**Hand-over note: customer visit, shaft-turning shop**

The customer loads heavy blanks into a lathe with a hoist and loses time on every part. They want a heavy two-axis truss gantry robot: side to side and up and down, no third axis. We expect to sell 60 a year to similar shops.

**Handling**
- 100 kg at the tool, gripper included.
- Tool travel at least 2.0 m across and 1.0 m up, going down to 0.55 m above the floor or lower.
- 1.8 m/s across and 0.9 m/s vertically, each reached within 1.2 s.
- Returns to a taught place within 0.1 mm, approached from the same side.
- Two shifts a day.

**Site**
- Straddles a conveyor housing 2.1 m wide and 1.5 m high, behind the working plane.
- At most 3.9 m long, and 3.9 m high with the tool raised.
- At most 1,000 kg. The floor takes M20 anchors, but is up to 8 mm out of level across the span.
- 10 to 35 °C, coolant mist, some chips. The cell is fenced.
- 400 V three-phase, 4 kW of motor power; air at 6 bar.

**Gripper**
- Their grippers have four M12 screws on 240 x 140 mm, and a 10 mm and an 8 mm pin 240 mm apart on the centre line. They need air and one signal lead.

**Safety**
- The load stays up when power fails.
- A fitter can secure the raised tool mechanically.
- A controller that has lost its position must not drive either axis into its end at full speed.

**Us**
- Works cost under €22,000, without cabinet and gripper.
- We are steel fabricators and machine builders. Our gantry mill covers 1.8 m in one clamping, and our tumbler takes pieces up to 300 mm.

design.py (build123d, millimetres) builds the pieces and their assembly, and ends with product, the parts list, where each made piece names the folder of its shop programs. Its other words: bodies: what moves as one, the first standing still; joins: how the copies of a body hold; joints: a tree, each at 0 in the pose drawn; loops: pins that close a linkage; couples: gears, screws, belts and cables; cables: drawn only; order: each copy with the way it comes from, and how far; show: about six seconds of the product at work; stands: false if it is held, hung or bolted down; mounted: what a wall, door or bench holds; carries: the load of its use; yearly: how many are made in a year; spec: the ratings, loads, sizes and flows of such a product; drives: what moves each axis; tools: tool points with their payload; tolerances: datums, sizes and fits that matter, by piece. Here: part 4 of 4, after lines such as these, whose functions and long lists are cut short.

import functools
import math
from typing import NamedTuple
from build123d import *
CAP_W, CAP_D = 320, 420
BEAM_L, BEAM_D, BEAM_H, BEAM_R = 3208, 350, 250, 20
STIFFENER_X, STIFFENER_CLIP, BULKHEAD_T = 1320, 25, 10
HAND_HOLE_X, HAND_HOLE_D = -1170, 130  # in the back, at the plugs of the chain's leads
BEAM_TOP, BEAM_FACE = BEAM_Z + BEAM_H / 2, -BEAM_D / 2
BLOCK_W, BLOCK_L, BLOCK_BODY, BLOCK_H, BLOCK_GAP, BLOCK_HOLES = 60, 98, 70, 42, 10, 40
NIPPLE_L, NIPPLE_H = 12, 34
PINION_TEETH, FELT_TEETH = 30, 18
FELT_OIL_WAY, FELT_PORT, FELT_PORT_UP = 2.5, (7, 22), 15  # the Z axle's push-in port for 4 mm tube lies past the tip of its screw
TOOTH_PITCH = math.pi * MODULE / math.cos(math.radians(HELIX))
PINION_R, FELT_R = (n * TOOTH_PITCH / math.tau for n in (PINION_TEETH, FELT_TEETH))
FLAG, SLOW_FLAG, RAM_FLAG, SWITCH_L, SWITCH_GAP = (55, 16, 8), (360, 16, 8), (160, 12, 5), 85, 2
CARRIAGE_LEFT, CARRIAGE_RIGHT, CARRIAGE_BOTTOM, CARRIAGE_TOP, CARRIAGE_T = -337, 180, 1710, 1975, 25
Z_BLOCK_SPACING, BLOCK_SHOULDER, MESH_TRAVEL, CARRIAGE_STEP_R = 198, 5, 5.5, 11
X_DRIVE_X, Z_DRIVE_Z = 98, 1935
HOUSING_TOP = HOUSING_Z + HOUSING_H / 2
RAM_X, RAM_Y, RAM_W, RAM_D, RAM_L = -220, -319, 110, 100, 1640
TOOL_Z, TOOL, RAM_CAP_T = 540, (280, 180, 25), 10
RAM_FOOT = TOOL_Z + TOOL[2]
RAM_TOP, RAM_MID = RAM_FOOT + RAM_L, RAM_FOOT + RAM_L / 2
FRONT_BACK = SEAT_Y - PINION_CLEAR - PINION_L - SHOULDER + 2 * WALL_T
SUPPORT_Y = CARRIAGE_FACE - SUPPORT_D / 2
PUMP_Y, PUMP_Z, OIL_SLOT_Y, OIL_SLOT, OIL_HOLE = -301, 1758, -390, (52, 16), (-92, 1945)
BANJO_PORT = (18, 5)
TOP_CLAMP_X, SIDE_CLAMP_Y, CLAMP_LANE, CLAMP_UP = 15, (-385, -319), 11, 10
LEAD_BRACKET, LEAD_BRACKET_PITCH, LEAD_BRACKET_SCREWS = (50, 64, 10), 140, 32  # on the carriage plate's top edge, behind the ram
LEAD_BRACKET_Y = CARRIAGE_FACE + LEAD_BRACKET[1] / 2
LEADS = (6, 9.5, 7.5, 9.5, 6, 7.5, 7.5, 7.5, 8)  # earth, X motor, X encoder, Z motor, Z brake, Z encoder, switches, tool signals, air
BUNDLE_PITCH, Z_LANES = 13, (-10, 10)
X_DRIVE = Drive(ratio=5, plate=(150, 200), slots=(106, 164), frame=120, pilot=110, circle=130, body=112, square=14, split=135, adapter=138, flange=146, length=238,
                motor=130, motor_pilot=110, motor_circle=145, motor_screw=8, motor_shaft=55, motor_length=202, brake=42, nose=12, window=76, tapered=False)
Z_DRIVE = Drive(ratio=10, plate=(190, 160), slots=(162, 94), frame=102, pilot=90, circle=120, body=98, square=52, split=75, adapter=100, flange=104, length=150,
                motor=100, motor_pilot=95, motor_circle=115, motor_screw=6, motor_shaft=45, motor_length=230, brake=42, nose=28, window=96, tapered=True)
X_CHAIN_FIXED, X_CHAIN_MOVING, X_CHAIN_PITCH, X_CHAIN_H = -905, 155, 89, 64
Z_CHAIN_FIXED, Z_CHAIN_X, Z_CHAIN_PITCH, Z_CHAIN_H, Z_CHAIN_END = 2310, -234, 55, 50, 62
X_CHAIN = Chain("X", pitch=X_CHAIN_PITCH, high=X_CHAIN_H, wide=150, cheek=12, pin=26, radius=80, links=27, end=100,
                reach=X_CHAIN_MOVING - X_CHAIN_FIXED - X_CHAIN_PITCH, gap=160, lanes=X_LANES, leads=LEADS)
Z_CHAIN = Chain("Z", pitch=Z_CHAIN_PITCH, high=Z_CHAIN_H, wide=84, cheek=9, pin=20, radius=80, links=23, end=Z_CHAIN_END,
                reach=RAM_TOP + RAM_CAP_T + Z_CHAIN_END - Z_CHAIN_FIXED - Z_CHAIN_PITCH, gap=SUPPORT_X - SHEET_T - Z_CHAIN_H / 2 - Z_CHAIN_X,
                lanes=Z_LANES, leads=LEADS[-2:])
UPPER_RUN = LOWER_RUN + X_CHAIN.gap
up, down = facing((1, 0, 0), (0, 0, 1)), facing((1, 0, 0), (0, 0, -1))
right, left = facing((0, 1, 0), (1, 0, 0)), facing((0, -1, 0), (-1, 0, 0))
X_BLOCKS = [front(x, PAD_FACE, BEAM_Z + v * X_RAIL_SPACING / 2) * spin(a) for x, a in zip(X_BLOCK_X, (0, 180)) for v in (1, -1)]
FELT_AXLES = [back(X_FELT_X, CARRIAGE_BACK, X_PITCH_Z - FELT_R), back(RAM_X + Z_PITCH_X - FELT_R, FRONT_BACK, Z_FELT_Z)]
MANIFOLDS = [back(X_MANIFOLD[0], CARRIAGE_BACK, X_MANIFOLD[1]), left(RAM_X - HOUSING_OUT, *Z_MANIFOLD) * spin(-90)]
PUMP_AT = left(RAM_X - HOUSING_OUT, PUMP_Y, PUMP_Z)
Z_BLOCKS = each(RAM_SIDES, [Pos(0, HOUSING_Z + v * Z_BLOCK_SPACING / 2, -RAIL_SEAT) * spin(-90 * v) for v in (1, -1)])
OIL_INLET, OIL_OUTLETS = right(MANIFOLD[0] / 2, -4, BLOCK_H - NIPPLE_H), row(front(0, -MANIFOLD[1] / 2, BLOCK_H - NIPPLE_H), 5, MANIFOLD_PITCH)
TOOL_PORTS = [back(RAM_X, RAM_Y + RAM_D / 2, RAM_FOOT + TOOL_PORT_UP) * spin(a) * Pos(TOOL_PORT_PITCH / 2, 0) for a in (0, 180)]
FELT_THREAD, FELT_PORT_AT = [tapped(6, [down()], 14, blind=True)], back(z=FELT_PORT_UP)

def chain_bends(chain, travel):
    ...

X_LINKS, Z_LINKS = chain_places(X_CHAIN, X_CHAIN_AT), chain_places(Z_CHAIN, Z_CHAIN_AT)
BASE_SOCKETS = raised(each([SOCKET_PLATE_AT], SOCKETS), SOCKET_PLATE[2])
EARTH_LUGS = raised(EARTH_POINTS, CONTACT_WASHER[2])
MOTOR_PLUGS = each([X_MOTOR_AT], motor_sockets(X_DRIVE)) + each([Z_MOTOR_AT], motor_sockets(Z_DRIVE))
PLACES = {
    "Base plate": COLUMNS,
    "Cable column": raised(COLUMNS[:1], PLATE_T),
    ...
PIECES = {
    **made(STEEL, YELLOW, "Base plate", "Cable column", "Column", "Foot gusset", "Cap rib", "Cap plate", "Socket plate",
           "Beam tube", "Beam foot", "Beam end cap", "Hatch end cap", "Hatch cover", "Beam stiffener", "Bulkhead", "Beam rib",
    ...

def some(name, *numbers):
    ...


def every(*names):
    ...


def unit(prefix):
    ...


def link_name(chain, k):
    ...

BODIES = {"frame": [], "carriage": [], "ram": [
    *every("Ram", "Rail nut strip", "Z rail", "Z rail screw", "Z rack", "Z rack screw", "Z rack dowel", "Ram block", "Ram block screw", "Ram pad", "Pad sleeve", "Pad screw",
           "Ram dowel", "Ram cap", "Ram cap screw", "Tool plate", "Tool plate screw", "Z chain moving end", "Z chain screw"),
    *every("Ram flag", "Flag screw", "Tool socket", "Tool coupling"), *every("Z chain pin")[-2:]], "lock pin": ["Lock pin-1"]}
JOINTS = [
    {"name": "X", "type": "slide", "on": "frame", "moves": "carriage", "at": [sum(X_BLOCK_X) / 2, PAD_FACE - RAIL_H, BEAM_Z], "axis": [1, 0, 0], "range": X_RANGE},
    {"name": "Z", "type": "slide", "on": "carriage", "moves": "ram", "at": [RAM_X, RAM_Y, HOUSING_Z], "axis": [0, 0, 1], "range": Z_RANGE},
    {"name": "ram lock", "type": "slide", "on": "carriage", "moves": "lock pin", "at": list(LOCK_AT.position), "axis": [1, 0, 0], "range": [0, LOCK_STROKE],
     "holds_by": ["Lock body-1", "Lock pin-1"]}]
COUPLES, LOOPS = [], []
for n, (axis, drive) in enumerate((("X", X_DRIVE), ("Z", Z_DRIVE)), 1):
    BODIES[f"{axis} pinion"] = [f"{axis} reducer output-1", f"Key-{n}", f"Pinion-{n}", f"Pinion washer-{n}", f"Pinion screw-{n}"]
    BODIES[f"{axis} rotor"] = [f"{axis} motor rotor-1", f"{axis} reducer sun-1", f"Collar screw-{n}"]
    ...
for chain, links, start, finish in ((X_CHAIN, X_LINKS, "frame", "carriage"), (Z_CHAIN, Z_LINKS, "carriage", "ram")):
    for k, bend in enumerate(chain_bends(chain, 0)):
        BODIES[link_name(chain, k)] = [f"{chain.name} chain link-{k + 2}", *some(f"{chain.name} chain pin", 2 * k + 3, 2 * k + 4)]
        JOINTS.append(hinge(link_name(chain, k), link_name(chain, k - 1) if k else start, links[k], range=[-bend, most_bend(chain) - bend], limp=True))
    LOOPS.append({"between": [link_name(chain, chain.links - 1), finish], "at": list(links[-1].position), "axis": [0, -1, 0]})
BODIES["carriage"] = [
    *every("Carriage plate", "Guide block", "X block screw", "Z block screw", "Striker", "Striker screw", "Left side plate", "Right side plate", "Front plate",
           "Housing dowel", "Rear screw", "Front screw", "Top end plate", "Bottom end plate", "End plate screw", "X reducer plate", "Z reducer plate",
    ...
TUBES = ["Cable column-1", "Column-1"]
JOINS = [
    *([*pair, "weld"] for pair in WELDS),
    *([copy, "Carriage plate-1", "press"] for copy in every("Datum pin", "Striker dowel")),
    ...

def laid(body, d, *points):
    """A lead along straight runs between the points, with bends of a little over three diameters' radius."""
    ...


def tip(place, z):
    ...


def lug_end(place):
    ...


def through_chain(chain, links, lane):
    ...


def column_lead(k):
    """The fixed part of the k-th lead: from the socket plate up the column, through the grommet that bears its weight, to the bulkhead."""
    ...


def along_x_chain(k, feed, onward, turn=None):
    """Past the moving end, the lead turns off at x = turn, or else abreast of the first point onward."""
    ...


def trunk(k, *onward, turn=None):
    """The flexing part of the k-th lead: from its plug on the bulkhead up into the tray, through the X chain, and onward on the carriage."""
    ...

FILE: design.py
def earth_strap():
    start, end = (lug_end(at) for at in EARTH_LUGS[:2])
    return laid("frame", LEADS[0], start, (start.X, CAP_D / 2 + 20, start.Z), (end.X, CAP_D / 2 + 20, end.Z), end)


def earth_lead():
    start, end = (lug_end(at) for at in EARTH_LUGS[2:])
    return along_x_chain(0, [start, (start.X, start.Y, start.Z + 24)], [(end.X - 5, end.Y + 50, end.Z + 100), (end.X, end.Y, end.Z + 30), end])


def x_motor_lead(k, side):
    plug, x, z = tip(MOTOR_PLUGS[k - 1], 54), TOP_CLAMP_X + side * CLAMP_LANE, CARRIAGE_TOP + CLAMP_UP
    return trunk(k, (x, -219 + 3 * side, z), (x, -315, z), (plug.X, -380, plug.Z), plug, turn=X_CHAIN_MOVING - X_CHAIN.end - 4)


def z_motor_lead(k, plug):
    side = 4 - k
    x, y, z = CARRIAGE_LEFT - CLAMP_UP, LEAD_BRACKET_Y - side * CLAMP_LANE, Z_DRIVE_Z + side * CLAMP_LANE
    top, stagger = HOUSING_TOP + LEAD_BRACKET[2] + CLAMP_UP, 6 * side
    return trunk(k, (stagger - 120, y, top), (x, y, top), (x, -285 - stagger, z), (x, -540, z), (plug.X, plug.Y + 30, plug.Z), plug, turn=stagger)


def tool_lead(k, side):
    lane, port, x = Z_LANES[k - 7], tip(TOOL_PORTS[k - 7], -10), Z_CHAIN_X + Z_CHAIN.gap
    y, inside = SUPPORT_Y + lane, -88 - 7 * side
    return [*trunk(k, (inside, y, UPPER_RUN), (x, y, Z_CHAIN_FIXED - 85), (x, y, Z_CHAIN_FIXED - Z_CHAIN.pitch / 2)),
            *through_chain(Z_CHAIN, Z_LINKS, lane),
            *laid("ram", LEADS[k], (Z_CHAIN_X, y, RAM_TOP + 45), (Z_CHAIN_X, y, RAM_FOOT + 400), (port.X, RAM_Y, RAM_FOOT + 150), (port.X, RAM_Y, port.Z), port)]


def from_port(k, *onward):
    plug = tip(PLACES["Sensor plug"][k], 30)
    y = plug.Y + 16 + 4.5 * k
    return laid("carriage", 4, plug, (plug.X, y, plug.Z), (plug.X, y, onward[0][2]), *((x, y if v is None else v, z) for x, v, z in onward))


def x_switch_lead(k):
    tail = tip(PLACES["Switch"][k], SWITCH_L)
    x, y = -87 - 5 * k, tail.Y - 18 - 5 * k
    under = [(x, y, tail.Z)] if k else [(x, y, tail.Z - 38), (tail.X, y, tail.Z - 38)]  # all pass below the felt holder
    return from_port(k, (x, None, 2009), (x, y, 2009), *under, (tail.X, y, tail.Z), tail)


def left_side_lead(k, end):
    """Tied under both lead brackets, and from there to the Z motor's leads as far as their first clamp on the side plate."""
    lane = 5 * (k - 3)
    x, y, z = -364 - lane, LEAD_BRACKET_Y + CLAMP_LANE + lane, HOUSING_TOP - 3
    return from_port(k, (-65, None, z), (-120, y, z), (x, y, z), (x, SIDE_CLAMP_Y[1] + lane, Z_DRIVE_Z), (-412 - lane, end.Y, end.Z), end)


def oil_ports(n, blocks):
    """A manifold's inlet and outlets, and the nipples of its four blocks."""
    return (tip(MANIFOLDS[n] * OIL_INLET, 2), [tip(MANIFOLDS[n] * at, 2) for at in OIL_OUTLETS],
            [(at * up(BLOCK_L / 2 + NIPPLE_L, 0, NIPPLE_H)).position for at in blocks])


def x_oil_lines():
    """Behind the carriage plate, which is open above and below. They cross the buffers' track between the strikers."""
    inlet, outlets, (top_left, low_left, top_right, low_right) = oil_ports(0, X_BLOCKS)
    y, pump, (x, z) = inlet.Y, (PUMP_AT * up(-30, 18, 20)).position, OIL_HOLE
    banjo = (PLACES["Banjo"][0] * up(-BANJO_PORT[0], 0, BANJO_PORT[1])).position
    routes = [[(x, y, z), (x, banjo.Y - 6, z), (x, banjo.Y, banjo.Z), banjo], [top_right],
              [(32, y, 1898), (32, y, low_right.Z), low_right], [(24, y, 1890), (24, y, low_left.Z), low_left], [top_left]]
    return [[pump, (pump.X, -240, pump.Z), (pump.X, -240, BEAM_TOP - 60), (pump.X, y, inlet.Z), inlet],
            *([outlet, (outlet.X, y, Vector(route[0]).Z), *route] for outlet, route in zip(outlets, routes))]

def z_oil_lines():
    """Pushed onto the blocks and the felt axle while the housing is open, led out through the slot in the left side plate, and connected there."""
    inlet, outlets, nipples = oil_ports(1, Z_BLOCKS)
    y, pump, felt = FRONT_BACK + BLOCK_H - NIPPLE_H, (PUMP_AT * up(30, 0, BLOCK_H - NIPPLE_H)).position, tip(FELT_AXLES[1] * FELT_PORT_AT, FELT_PORT[1])
    lines = [[outlet, (outlet.X, OIL_SLOT_Y, outlet.Z), (nipples[0].X, OIL_SLOT_Y, outlet.Z)] for outlet in outlets]
    for line, outlet in zip(lines[2:], outlets[2:]):
        line.append((RAM_X - RAM_W / 2, y, outlet.Z))
    for k, nipple in enumerate(nipples):
        z = outlets[k % 2].Z
        lines[k] += [(nipple.X, y, z)] * (k > 1) + [(nipple.X, nipple.Y, z), nipple]
    lines[-1] += [(felt.X, felt.Y, outlets[-1].Z), felt]
    return [[pump, (pump.X, inlet.Y, pump.Z), inlet], *lines]


def cable(d, finish, through):
    return {"d": d, "finish": finish, "through": through}


# The cabinet stands apart and is left out. It holds the isolator, breakers and filter, both servo drives with their braking resistor, the controller,
# the fused 24 V supply, the speed monitor and the safety relay. Racks and pinions are open, so the robot works inside a fence; the gate switch, a two-channel
# stop button, a limit switch or the speed monitor stops both axes, lets the Z brake fall, and X's at standstill, and takes the torque off. Everything ends on the left column's back:
#   protective earth                               earth stud,      6 mm2                        column, strap to the beam, trays, lead to the carriage
#   400 V three-phase, X drive, 5.4 A (17 A peak)  power socket 1,  6 x 1 mm2 screened           X motor, its earth and its brake (24 V, 1.3 A, from the drive's brake output)
#   5 V, X drive, 0.2 A                            signal socket 1, three screened pairs         X encoder
#   400 V three-phase, Z drive, 8.4 A (26 A peak)  power socket 2,  4 x 1.5 mm2 screened         Z motor and its earth; the peak's 3 s warm the cores by 5 K
#   24 V, Z drive's brake output, 0.9 A            signal socket 2, 2 x 0.75 mm2                 Z brake
#   5 V, Z drive, 0.2 A                            signal socket 3, three screened pairs         Z encoder
#   24 V, controller, 1 A, six inputs, one output  signal socket 4, 12 x 0.34 mm2 to distributor slow-zone and limit switches of each axis, oil pump
#   24 V, controller, 2 A, tool inputs and outputs signal socket 5, 8 x 0.5 mm2                  tool socket on the ram
#   air, 6 bar                                     coupling 1,      8 mm hose                    tool coupling on the ram
# The ties that bundle the thin leads and the oil lines are left out
JACKETS = ["#5c8a2a plastic", *["black rubber"] * 7, "black plastic"]
FLEXING = [earth_lead(), x_motor_lead(1, 1), x_motor_lead(2, -1),
           z_motor_lead(3, tip(MOTOR_PLUGS[2], 54)), z_motor_lead(4, tip(PLACES["Brake plug"][0], 30)), z_motor_lead(5, tip(MOTOR_PLUGS[3], 54)),
           trunk(6, tuple(tip(PLACES["Sensor plug"][-1], 30))), tool_lead(7, -1), tool_lead(8, 1)]
CABLES = [
    *(cable(*lead) for lead in zip(LEADS, JACKETS, FLEXING)),
    cable(LEADS[0], JACKETS[0], earth_strap()),
    *(cable(LEADS[k], JACKETS[k], column_lead(k)) for k in range(1, len(LEADS))),
    *(cable(4, "black rubber", x_switch_lead(k)) for k in range(3)),
    *(cable(4, "black rubber", left_side_lead(k, tip(PLACES["Switch"][k], SWITCH_L))) for k in range(3, 6)),
    cable(4, "black rubber", left_side_lead(6, tip(PUMP_AT, 56))),
    *(cable(4, "#e8e2c8 plastic", laid("carriage", 4, *line)) for line in x_oil_lines() + z_oil_lines())]

# ------------------------------------------------------------------ order of assembly

ABOVE, BELOW, AHEAD, BEHIND, LEFT, RIGHT = (0, 0, 1), (0, 0, -1), (0, -1, 0), (0, 1, 0), (-1, 0, 0), (1, 0, 0)


def put(copies, way=None, travel=60):
    """One step. A piece's name stands for all its copies."""
    copies = copies if isinstance(copies, list) else every(copies) if copies in PLACES else [copies]
    return {"put": copies, "from": list(way), "travel": travel} if way else {"put": copies}


def group(name, *steps):
    return {"group": name, "steps": list(steps)}


def from_both(copies, first, second, travel=60):
    return [put(copies[:len(copies) // 2], first, travel), put(copies[len(copies) // 2:], second, travel)]


def column_steps(n):
    four = range(4 * n - 3, 4 * n + 1)
    return [put(f"Base plate-{n}"), put(TUBES[n - 1], ABOVE), put(some("Foot gusset", *four), ABOVE), put(f"Cap plate-{n}", ABOVE), put(some("Cap rib", *four), BELOW)]


def drive_steps(axis, n, out_of_mesh):
    four, two = range(4 * n - 3, 4 * n + 1), (2 * n - 1, 2 * n)
    return [group(f"{axis} drive", put(unit(f"{axis} reducer")), put(f"{axis} reducer plate", BEHIND, 100),
                  *from_both(some("Reducer nut", *four), LEFT, RIGHT), put(some("Reducer screw", *four), BEHIND),
                  put(f"Key-{n}", PLACES["Key"][n - 1].z_axis.direction, 20), put(f"Pinion-{n}", BEHIND),
                  put(f"Pinion washer-{n}", BEHIND), put(f"Pinion screw-{n}", BEHIND)),
            {"put": [f"@{axis} drive"], "path": [[MESH_TRAVEL * v for v in out_of_mesh], [0, -300, 0]]},
            put(some("Slot washer", *four), AHEAD), put(some("Slot screw", *four), AHEAD),
            put(f"Adjuster bar-{n}", AHEAD), put(some("Adjuster screw", *two), AHEAD), put(f"Mesh screw-{n}", out_of_mesh), put(f"Mesh nut-{n}", out_of_mesh),
            put(unit(f"{axis} motor"), AHEAD, 100), put(f"{axis} motor screw", AHEAD), put(f"Collar screw-{n}", ABOVE, 100), put([f"Motor plug-{n}", f"Encoder plug-{n}"], BEHIND, 20)]


def ram_end_steps(first, plate, outward):
    """The plate on one milled end of the ram, then its two padded blocks: each is drawn onto the plate before it is screwed to the ram's side."""
    inward, steps = [-v for v in outward], [put(plate, outward), put(some(f"{plate} screw", 1, 2, 3, 4), outward)]
    for n, side in ((first, LEFT), (first + 1, RIGHT)):
        steps += [group(f"ram block {n}", put(f"Ram block-{n}"), put(f"Ram pad-{n}", inward),
                        *(put(some(name, 2 * n - 1, 2 * n), inward) for name in ("Pad sleeve", "Pad screw"))),
                  put(f"@ram block {n}", side), put(f"{plate} screw-{5 + n - first}", outward), put(some("Ram block screw", *range(4 * n - 3, 4 * n + 1)), side)]
    return steps


def through_hand_hole(copies, out):
    return {"put": copies, "path": [[out, 0, 0], [0, BEAM_D, 0]]}


def chain_group(chain):
    name = f"{chain.name} chain"
    steps = [put(f"{name} fixed end")]
    for k, (copy, at) in enumerate(zip(every(f"{name} link", f"{name} moving end"), PLACES[f"{name} link"] + PLACES[f"{name} moving end"])):
        steps += [put(copy, at.x_axis.direction, chain.high + 5), *from_both(some(f"{name} pin", 2 * k + 1, 2 * k + 2), AHEAD, BEHIND, 20)]
    return group(name, *steps)


ORDER = [
    *column_steps(1),
    group("right column", *column_steps(2)), put("@right column", ABOVE),
    group("beam", put("Beam tube"), put("Bulkhead", LEFT, 320), put("Beam stiffener", RIGHT, 320), put("Hatch end cap", LEFT), put("Beam end cap", RIGHT),
          put("Beam foot", BELOW), *from_both(every("Beam rib"), AHEAD, BEHIND),
          *(put(copy, AHEAD) for copy in every("Rack pad", "Right rack pad", "Rail pad", "Lower rail pad")), put(every("Flag", "Slow flag"), AHEAD)),
    put("@beam", ABOVE), put("Levelling nut", BELOW, 150), put("Levelling screw", BELOW, 150), put("Clamp washer", BELOW, 150), put("Clamp bolt", BELOW, 150),
    put("X rail", AHEAD), put("X rail screw", AHEAD),
    put("X rack", AHEAD), put("X rack screw", AHEAD), put("Rack dowel", AHEAD),
    *from_both(some("Guide block", 1, 2, 3, 4), LEFT, RIGHT, 1600),
    group("carriage", put("Carriage plate"), put(every("Housing dowel")[:4], AHEAD), put(every("Left side plate", "Right side plate"), AHEAD), put("Rear screw", BEHIND),
          put(every("Housing dowel")[4:], AHEAD), put(every("Datum pin", "Striker dowel"), BEHIND), put("Striker", BEHIND), put("Striker screw", BEHIND),
          put("Manifold-1", BEHIND), put(some("Manifold screw", 1, 2), BEHIND), put("Chain bracket", BEHIND), put("Bracket screw", BEHIND)),
    put("@carriage", AHEAD, 300), put("X block screw", AHEAD),
    group("lock", put("Lock block"), put(every("Lock body", "Lock pin"), LEFT)), {"put": ["@lock"], "path": [[60, 0, 0], [0, -200, 0]]}, put("Lock screw", LEFT),
    group("ram", put("Ram"), put("Ram dowel", BELOW), put(every("Tool socket", "Tool coupling"), BEHIND), *ram_end_steps(1, "Tool plate", BELOW),
          put("Rail nut strip", ABOVE, RAM_L + 20), *from_both(every("Z rail"), LEFT, RIGHT), *from_both(every("Z rail screw"), LEFT, RIGHT),
          put("Z rack", AHEAD), put("Z rack screw", AHEAD), put("Z rack dowel", AHEAD), put(some("Guide block", 6, 8), ABOVE, 500), put(some("Guide block", 5, 7), ABOVE, 300),
          put("Ram flag", LEFT), put("Flag screw", LEFT)),
    put("@ram", AHEAD, 300), put(every("Z block screw")[8:], RIGHT),  # from here the lock holds the ram, until its brake is wired and tested
    *from_both(every("Fitting plate"), ABOVE, BELOW, 100), put(every("Z block screw")[:8], LEFT),
    put(every("Top end plate", "Bottom end plate"), AHEAD, 200), *from_both(every("End plate screw"), ABOVE, BELOW),
    *ram_end_steps(3, "Ram cap", ABOVE),
    group("housing front", put("Front plate"), put(["Felt axle-1", "Felt pinion-2"], BEHIND), put("Felt axle screw", AHEAD)),
    put("@housing front", AHEAD, 100), put("Front screw", AHEAD),
    *from_both(every("Switch"), AHEAD, LEFT, 90), *from_both(every("Switch nut"), AHEAD, LEFT),
    put("Support foot", AHEAD, 200), put("Foot screw", AHEAD, 120),
    group("support", put("Chain support"), put("Distributor", BEHIND), put("Distributor screw", BEHIND), put("Distributor nut", AHEAD, 20), put("Sensor plug", BEHIND)),
    put("@support", ABOVE, 400), put("Support screw", RIGHT),
    *drive_steps("X", 1, BELOW), *drive_steps("Z", 2, LEFT), put("Brake plug", BEHIND, 20),
    group("X felt", put("Felt holder"), put(["Long felt axle-1", "Felt pinion-1"], BEHIND), put("Banjo", AHEAD)),
    {"put": ["@X felt"], "path": [[0, -100, 0], [0, 0, -200]]}, put("Felt holder screw", AHEAD),
    put("Manifold-2", LEFT), put(some("Manifold screw", 3, 4), LEFT),
    put("Oil pump", LEFT), put("Pump screw", LEFT), put("Lead bracket", ABOVE), put("Lead bracket screw", ABOVE),
    put(some("Cable clamp", 1, 4, 5), ABOVE), put(some("Cable clamp screw", 1, 2, 7, 8, 9, 10), ABOVE),
    put(some("Cable clamp", 2, 3), LEFT), put(some("Cable clamp screw", 3, 4, 5, 6), LEFT),
    *(step for n, side in ((1, RIGHT), (2, LEFT)) for step in (group(f"stop {n}", put(f"Stop bracket-{n}"), put(f"Buffer-{n}", side)), put(f"@stop {n}", AHEAD))),
    put("Stop screw", AHEAD), put("Stop dowel", AHEAD),
    put("Feed tray", BEHIND, 400), put("Tray", ABOVE), put("Tray washer", ABOVE), put("Tray screw", ABOVE),
    put("Tray grommet", ABOVE), {"put": ["Beam grommet-1"], "path": [[0, 0, 100], [-220, 0, 0]]},
    through_hand_hole([*every("Power outlet", "Signal outlet"), "Air coupling-2"], STIFFENER_X + HAND_HOLE_X),
    through_hand_hole(every("Power plug", "Signal plug"), STIFFENER_X + HAND_HOLE_X - 30),
    chain_group(X_CHAIN), {"put": ["@X chain"], "path": [[0, 0, 55], [0, 300, 0]]}, put(every("X anchor screw", "X chain screw"), ABOVE), put("X chain nut", BELOW, 20),
    chain_group(Z_CHAIN), put("@Z chain", ABOVE, 200), put("Z anchor screw", RIGHT), put("Z anchor nut", LEFT), put("Z chain screw", ABOVE),
    *(put(some(name, *pair), way) for pair, way in (((1, 2), BEHIND), ((3, 4), ABOVE)) for name in ("Contact washer", "Earth lug", "Earth screw")),
    *(put(copy, BEHIND) for copy in ("Earth stud", "Contact washer-5", "Earth nut-1", "Earth nut-2")),
    group("sockets", put("Socket plate"), put([*every("Power socket", "Signal socket"), "Air coupling-1"], BEHIND)),
    put("@sockets", BEHIND), put(every("Contact washer")[5:], BEHIND), put("Socket plate screw", BEHIND),  # this plate and both covers close after the leads are drawn in
    *from_both(every("Hatch cover"), LEFT, BEHIND), *from_both(every("Hatch screw"), LEFT, BEHIND)]



def pose(x, z):
    move = {"X": x, "Z": z}
    for chain, travel in ((X_CHAIN, x), (Z_CHAIN, z)):
        move |= {link_name(chain, k): round(now - drawn, 4) for k, (now, drawn) in enumerate(zip(chain_bends(chain, travel), chain_bends(chain, 0)))}
    return move


ACCELERATION = 2000


def work_cycle(*stations):
    steps, start, before = [], (0, 0), {}
    for end in stations:
        count, seconds = math.ceil(math.dist(start, end) / 25), math.pi * math.sqrt(math.dist(start, end) / 2 / ACCELERATION)
        for k in range(1, count + 1):
            share = (1 - math.cos(math.pi * k / count)) / 2
            now = pose(*(round(a + (b - a) * share, 1) for a, b in zip(start, end)))
            steps.append({"move": {name: value for name, value in now.items() if before.get(name) != value}, "seconds": seconds / count, "steady": True})
            before = now
        start = end
    return steps


PAYLOAD_KG, EFFICIENCY = 100, 0.95


def servo(axis, drive, torque, **more):
    thrust = round(torque * drive.ratio * EFFICIENCY / PINION_R * 1000)
    return {"joint": axis, "by": [f"{axis} motor stator-1", f"{axis} motor rotor-1"], "rated": thrust, "peak": 3 * thrust,
            "speed": round(3000 / 60 / drive.ratio * PINION_TEETH * TOOTH_PITCH), **more}


product = {
    "name": "Heavy two-axis truss gantry robot",
    "yearly": 60,
    "pieces": PIECES,
    "bodies": BODIES,
    "joins": JOINS,
    "joints": JOINTS,
    "loops": LOOPS,
    "couples": COUPLES,
    "drives": [servo("X", X_DRIVE, 4.77, brake=True), servo("Z", Z_DRIVE, 7.96, brake=True)],
    "tools": [{"on": "Tool plate-1", "at": [RAM_X, RAM_Y, TOOL_Z], "payload_kg": PAYLOAD_KG}],
    # The bare ram housing is screwed up and squared, and its dowel holes are reamed through the carriage and front plates into the side plates;
    # likewise through the tool plate into the ram. The pieces are then parted for anodising, and come to assembly as matched sets.
    "tolerances": {"together": [*([plate, side] for plate in ("Carriage plate", "Front plate") for side in ("Left side plate", "Right side plate")), ["Tool plate", "Ram"]]},
    "cables": CABLES,
    "order": ORDER,
    "show": work_cycle((0, 620), (700, 620), (700, 50), (700, 620), (-600, 620), (-600, 50)),
    "carries": [{"on": ["Tool plate-1"], "newtons": 9.81 * PAYLOAD_KG}],
    "stands": False,
    "mounted": every("Base plate"),  # by eight M20 anchors each, which belong to the site; without them it tips at about 8 degrees
    "spec": {"grams": 860000, "volts": 400, "watts": 4000,
             "flows": [{"of": "air", "bar": 6, "in": list(tip(BASE_SOCKETS[-1], 10)), "out": list(tip(TOOL_PORTS[1] * right(0, 0, 20), 20)), "bore": 5}]},
}
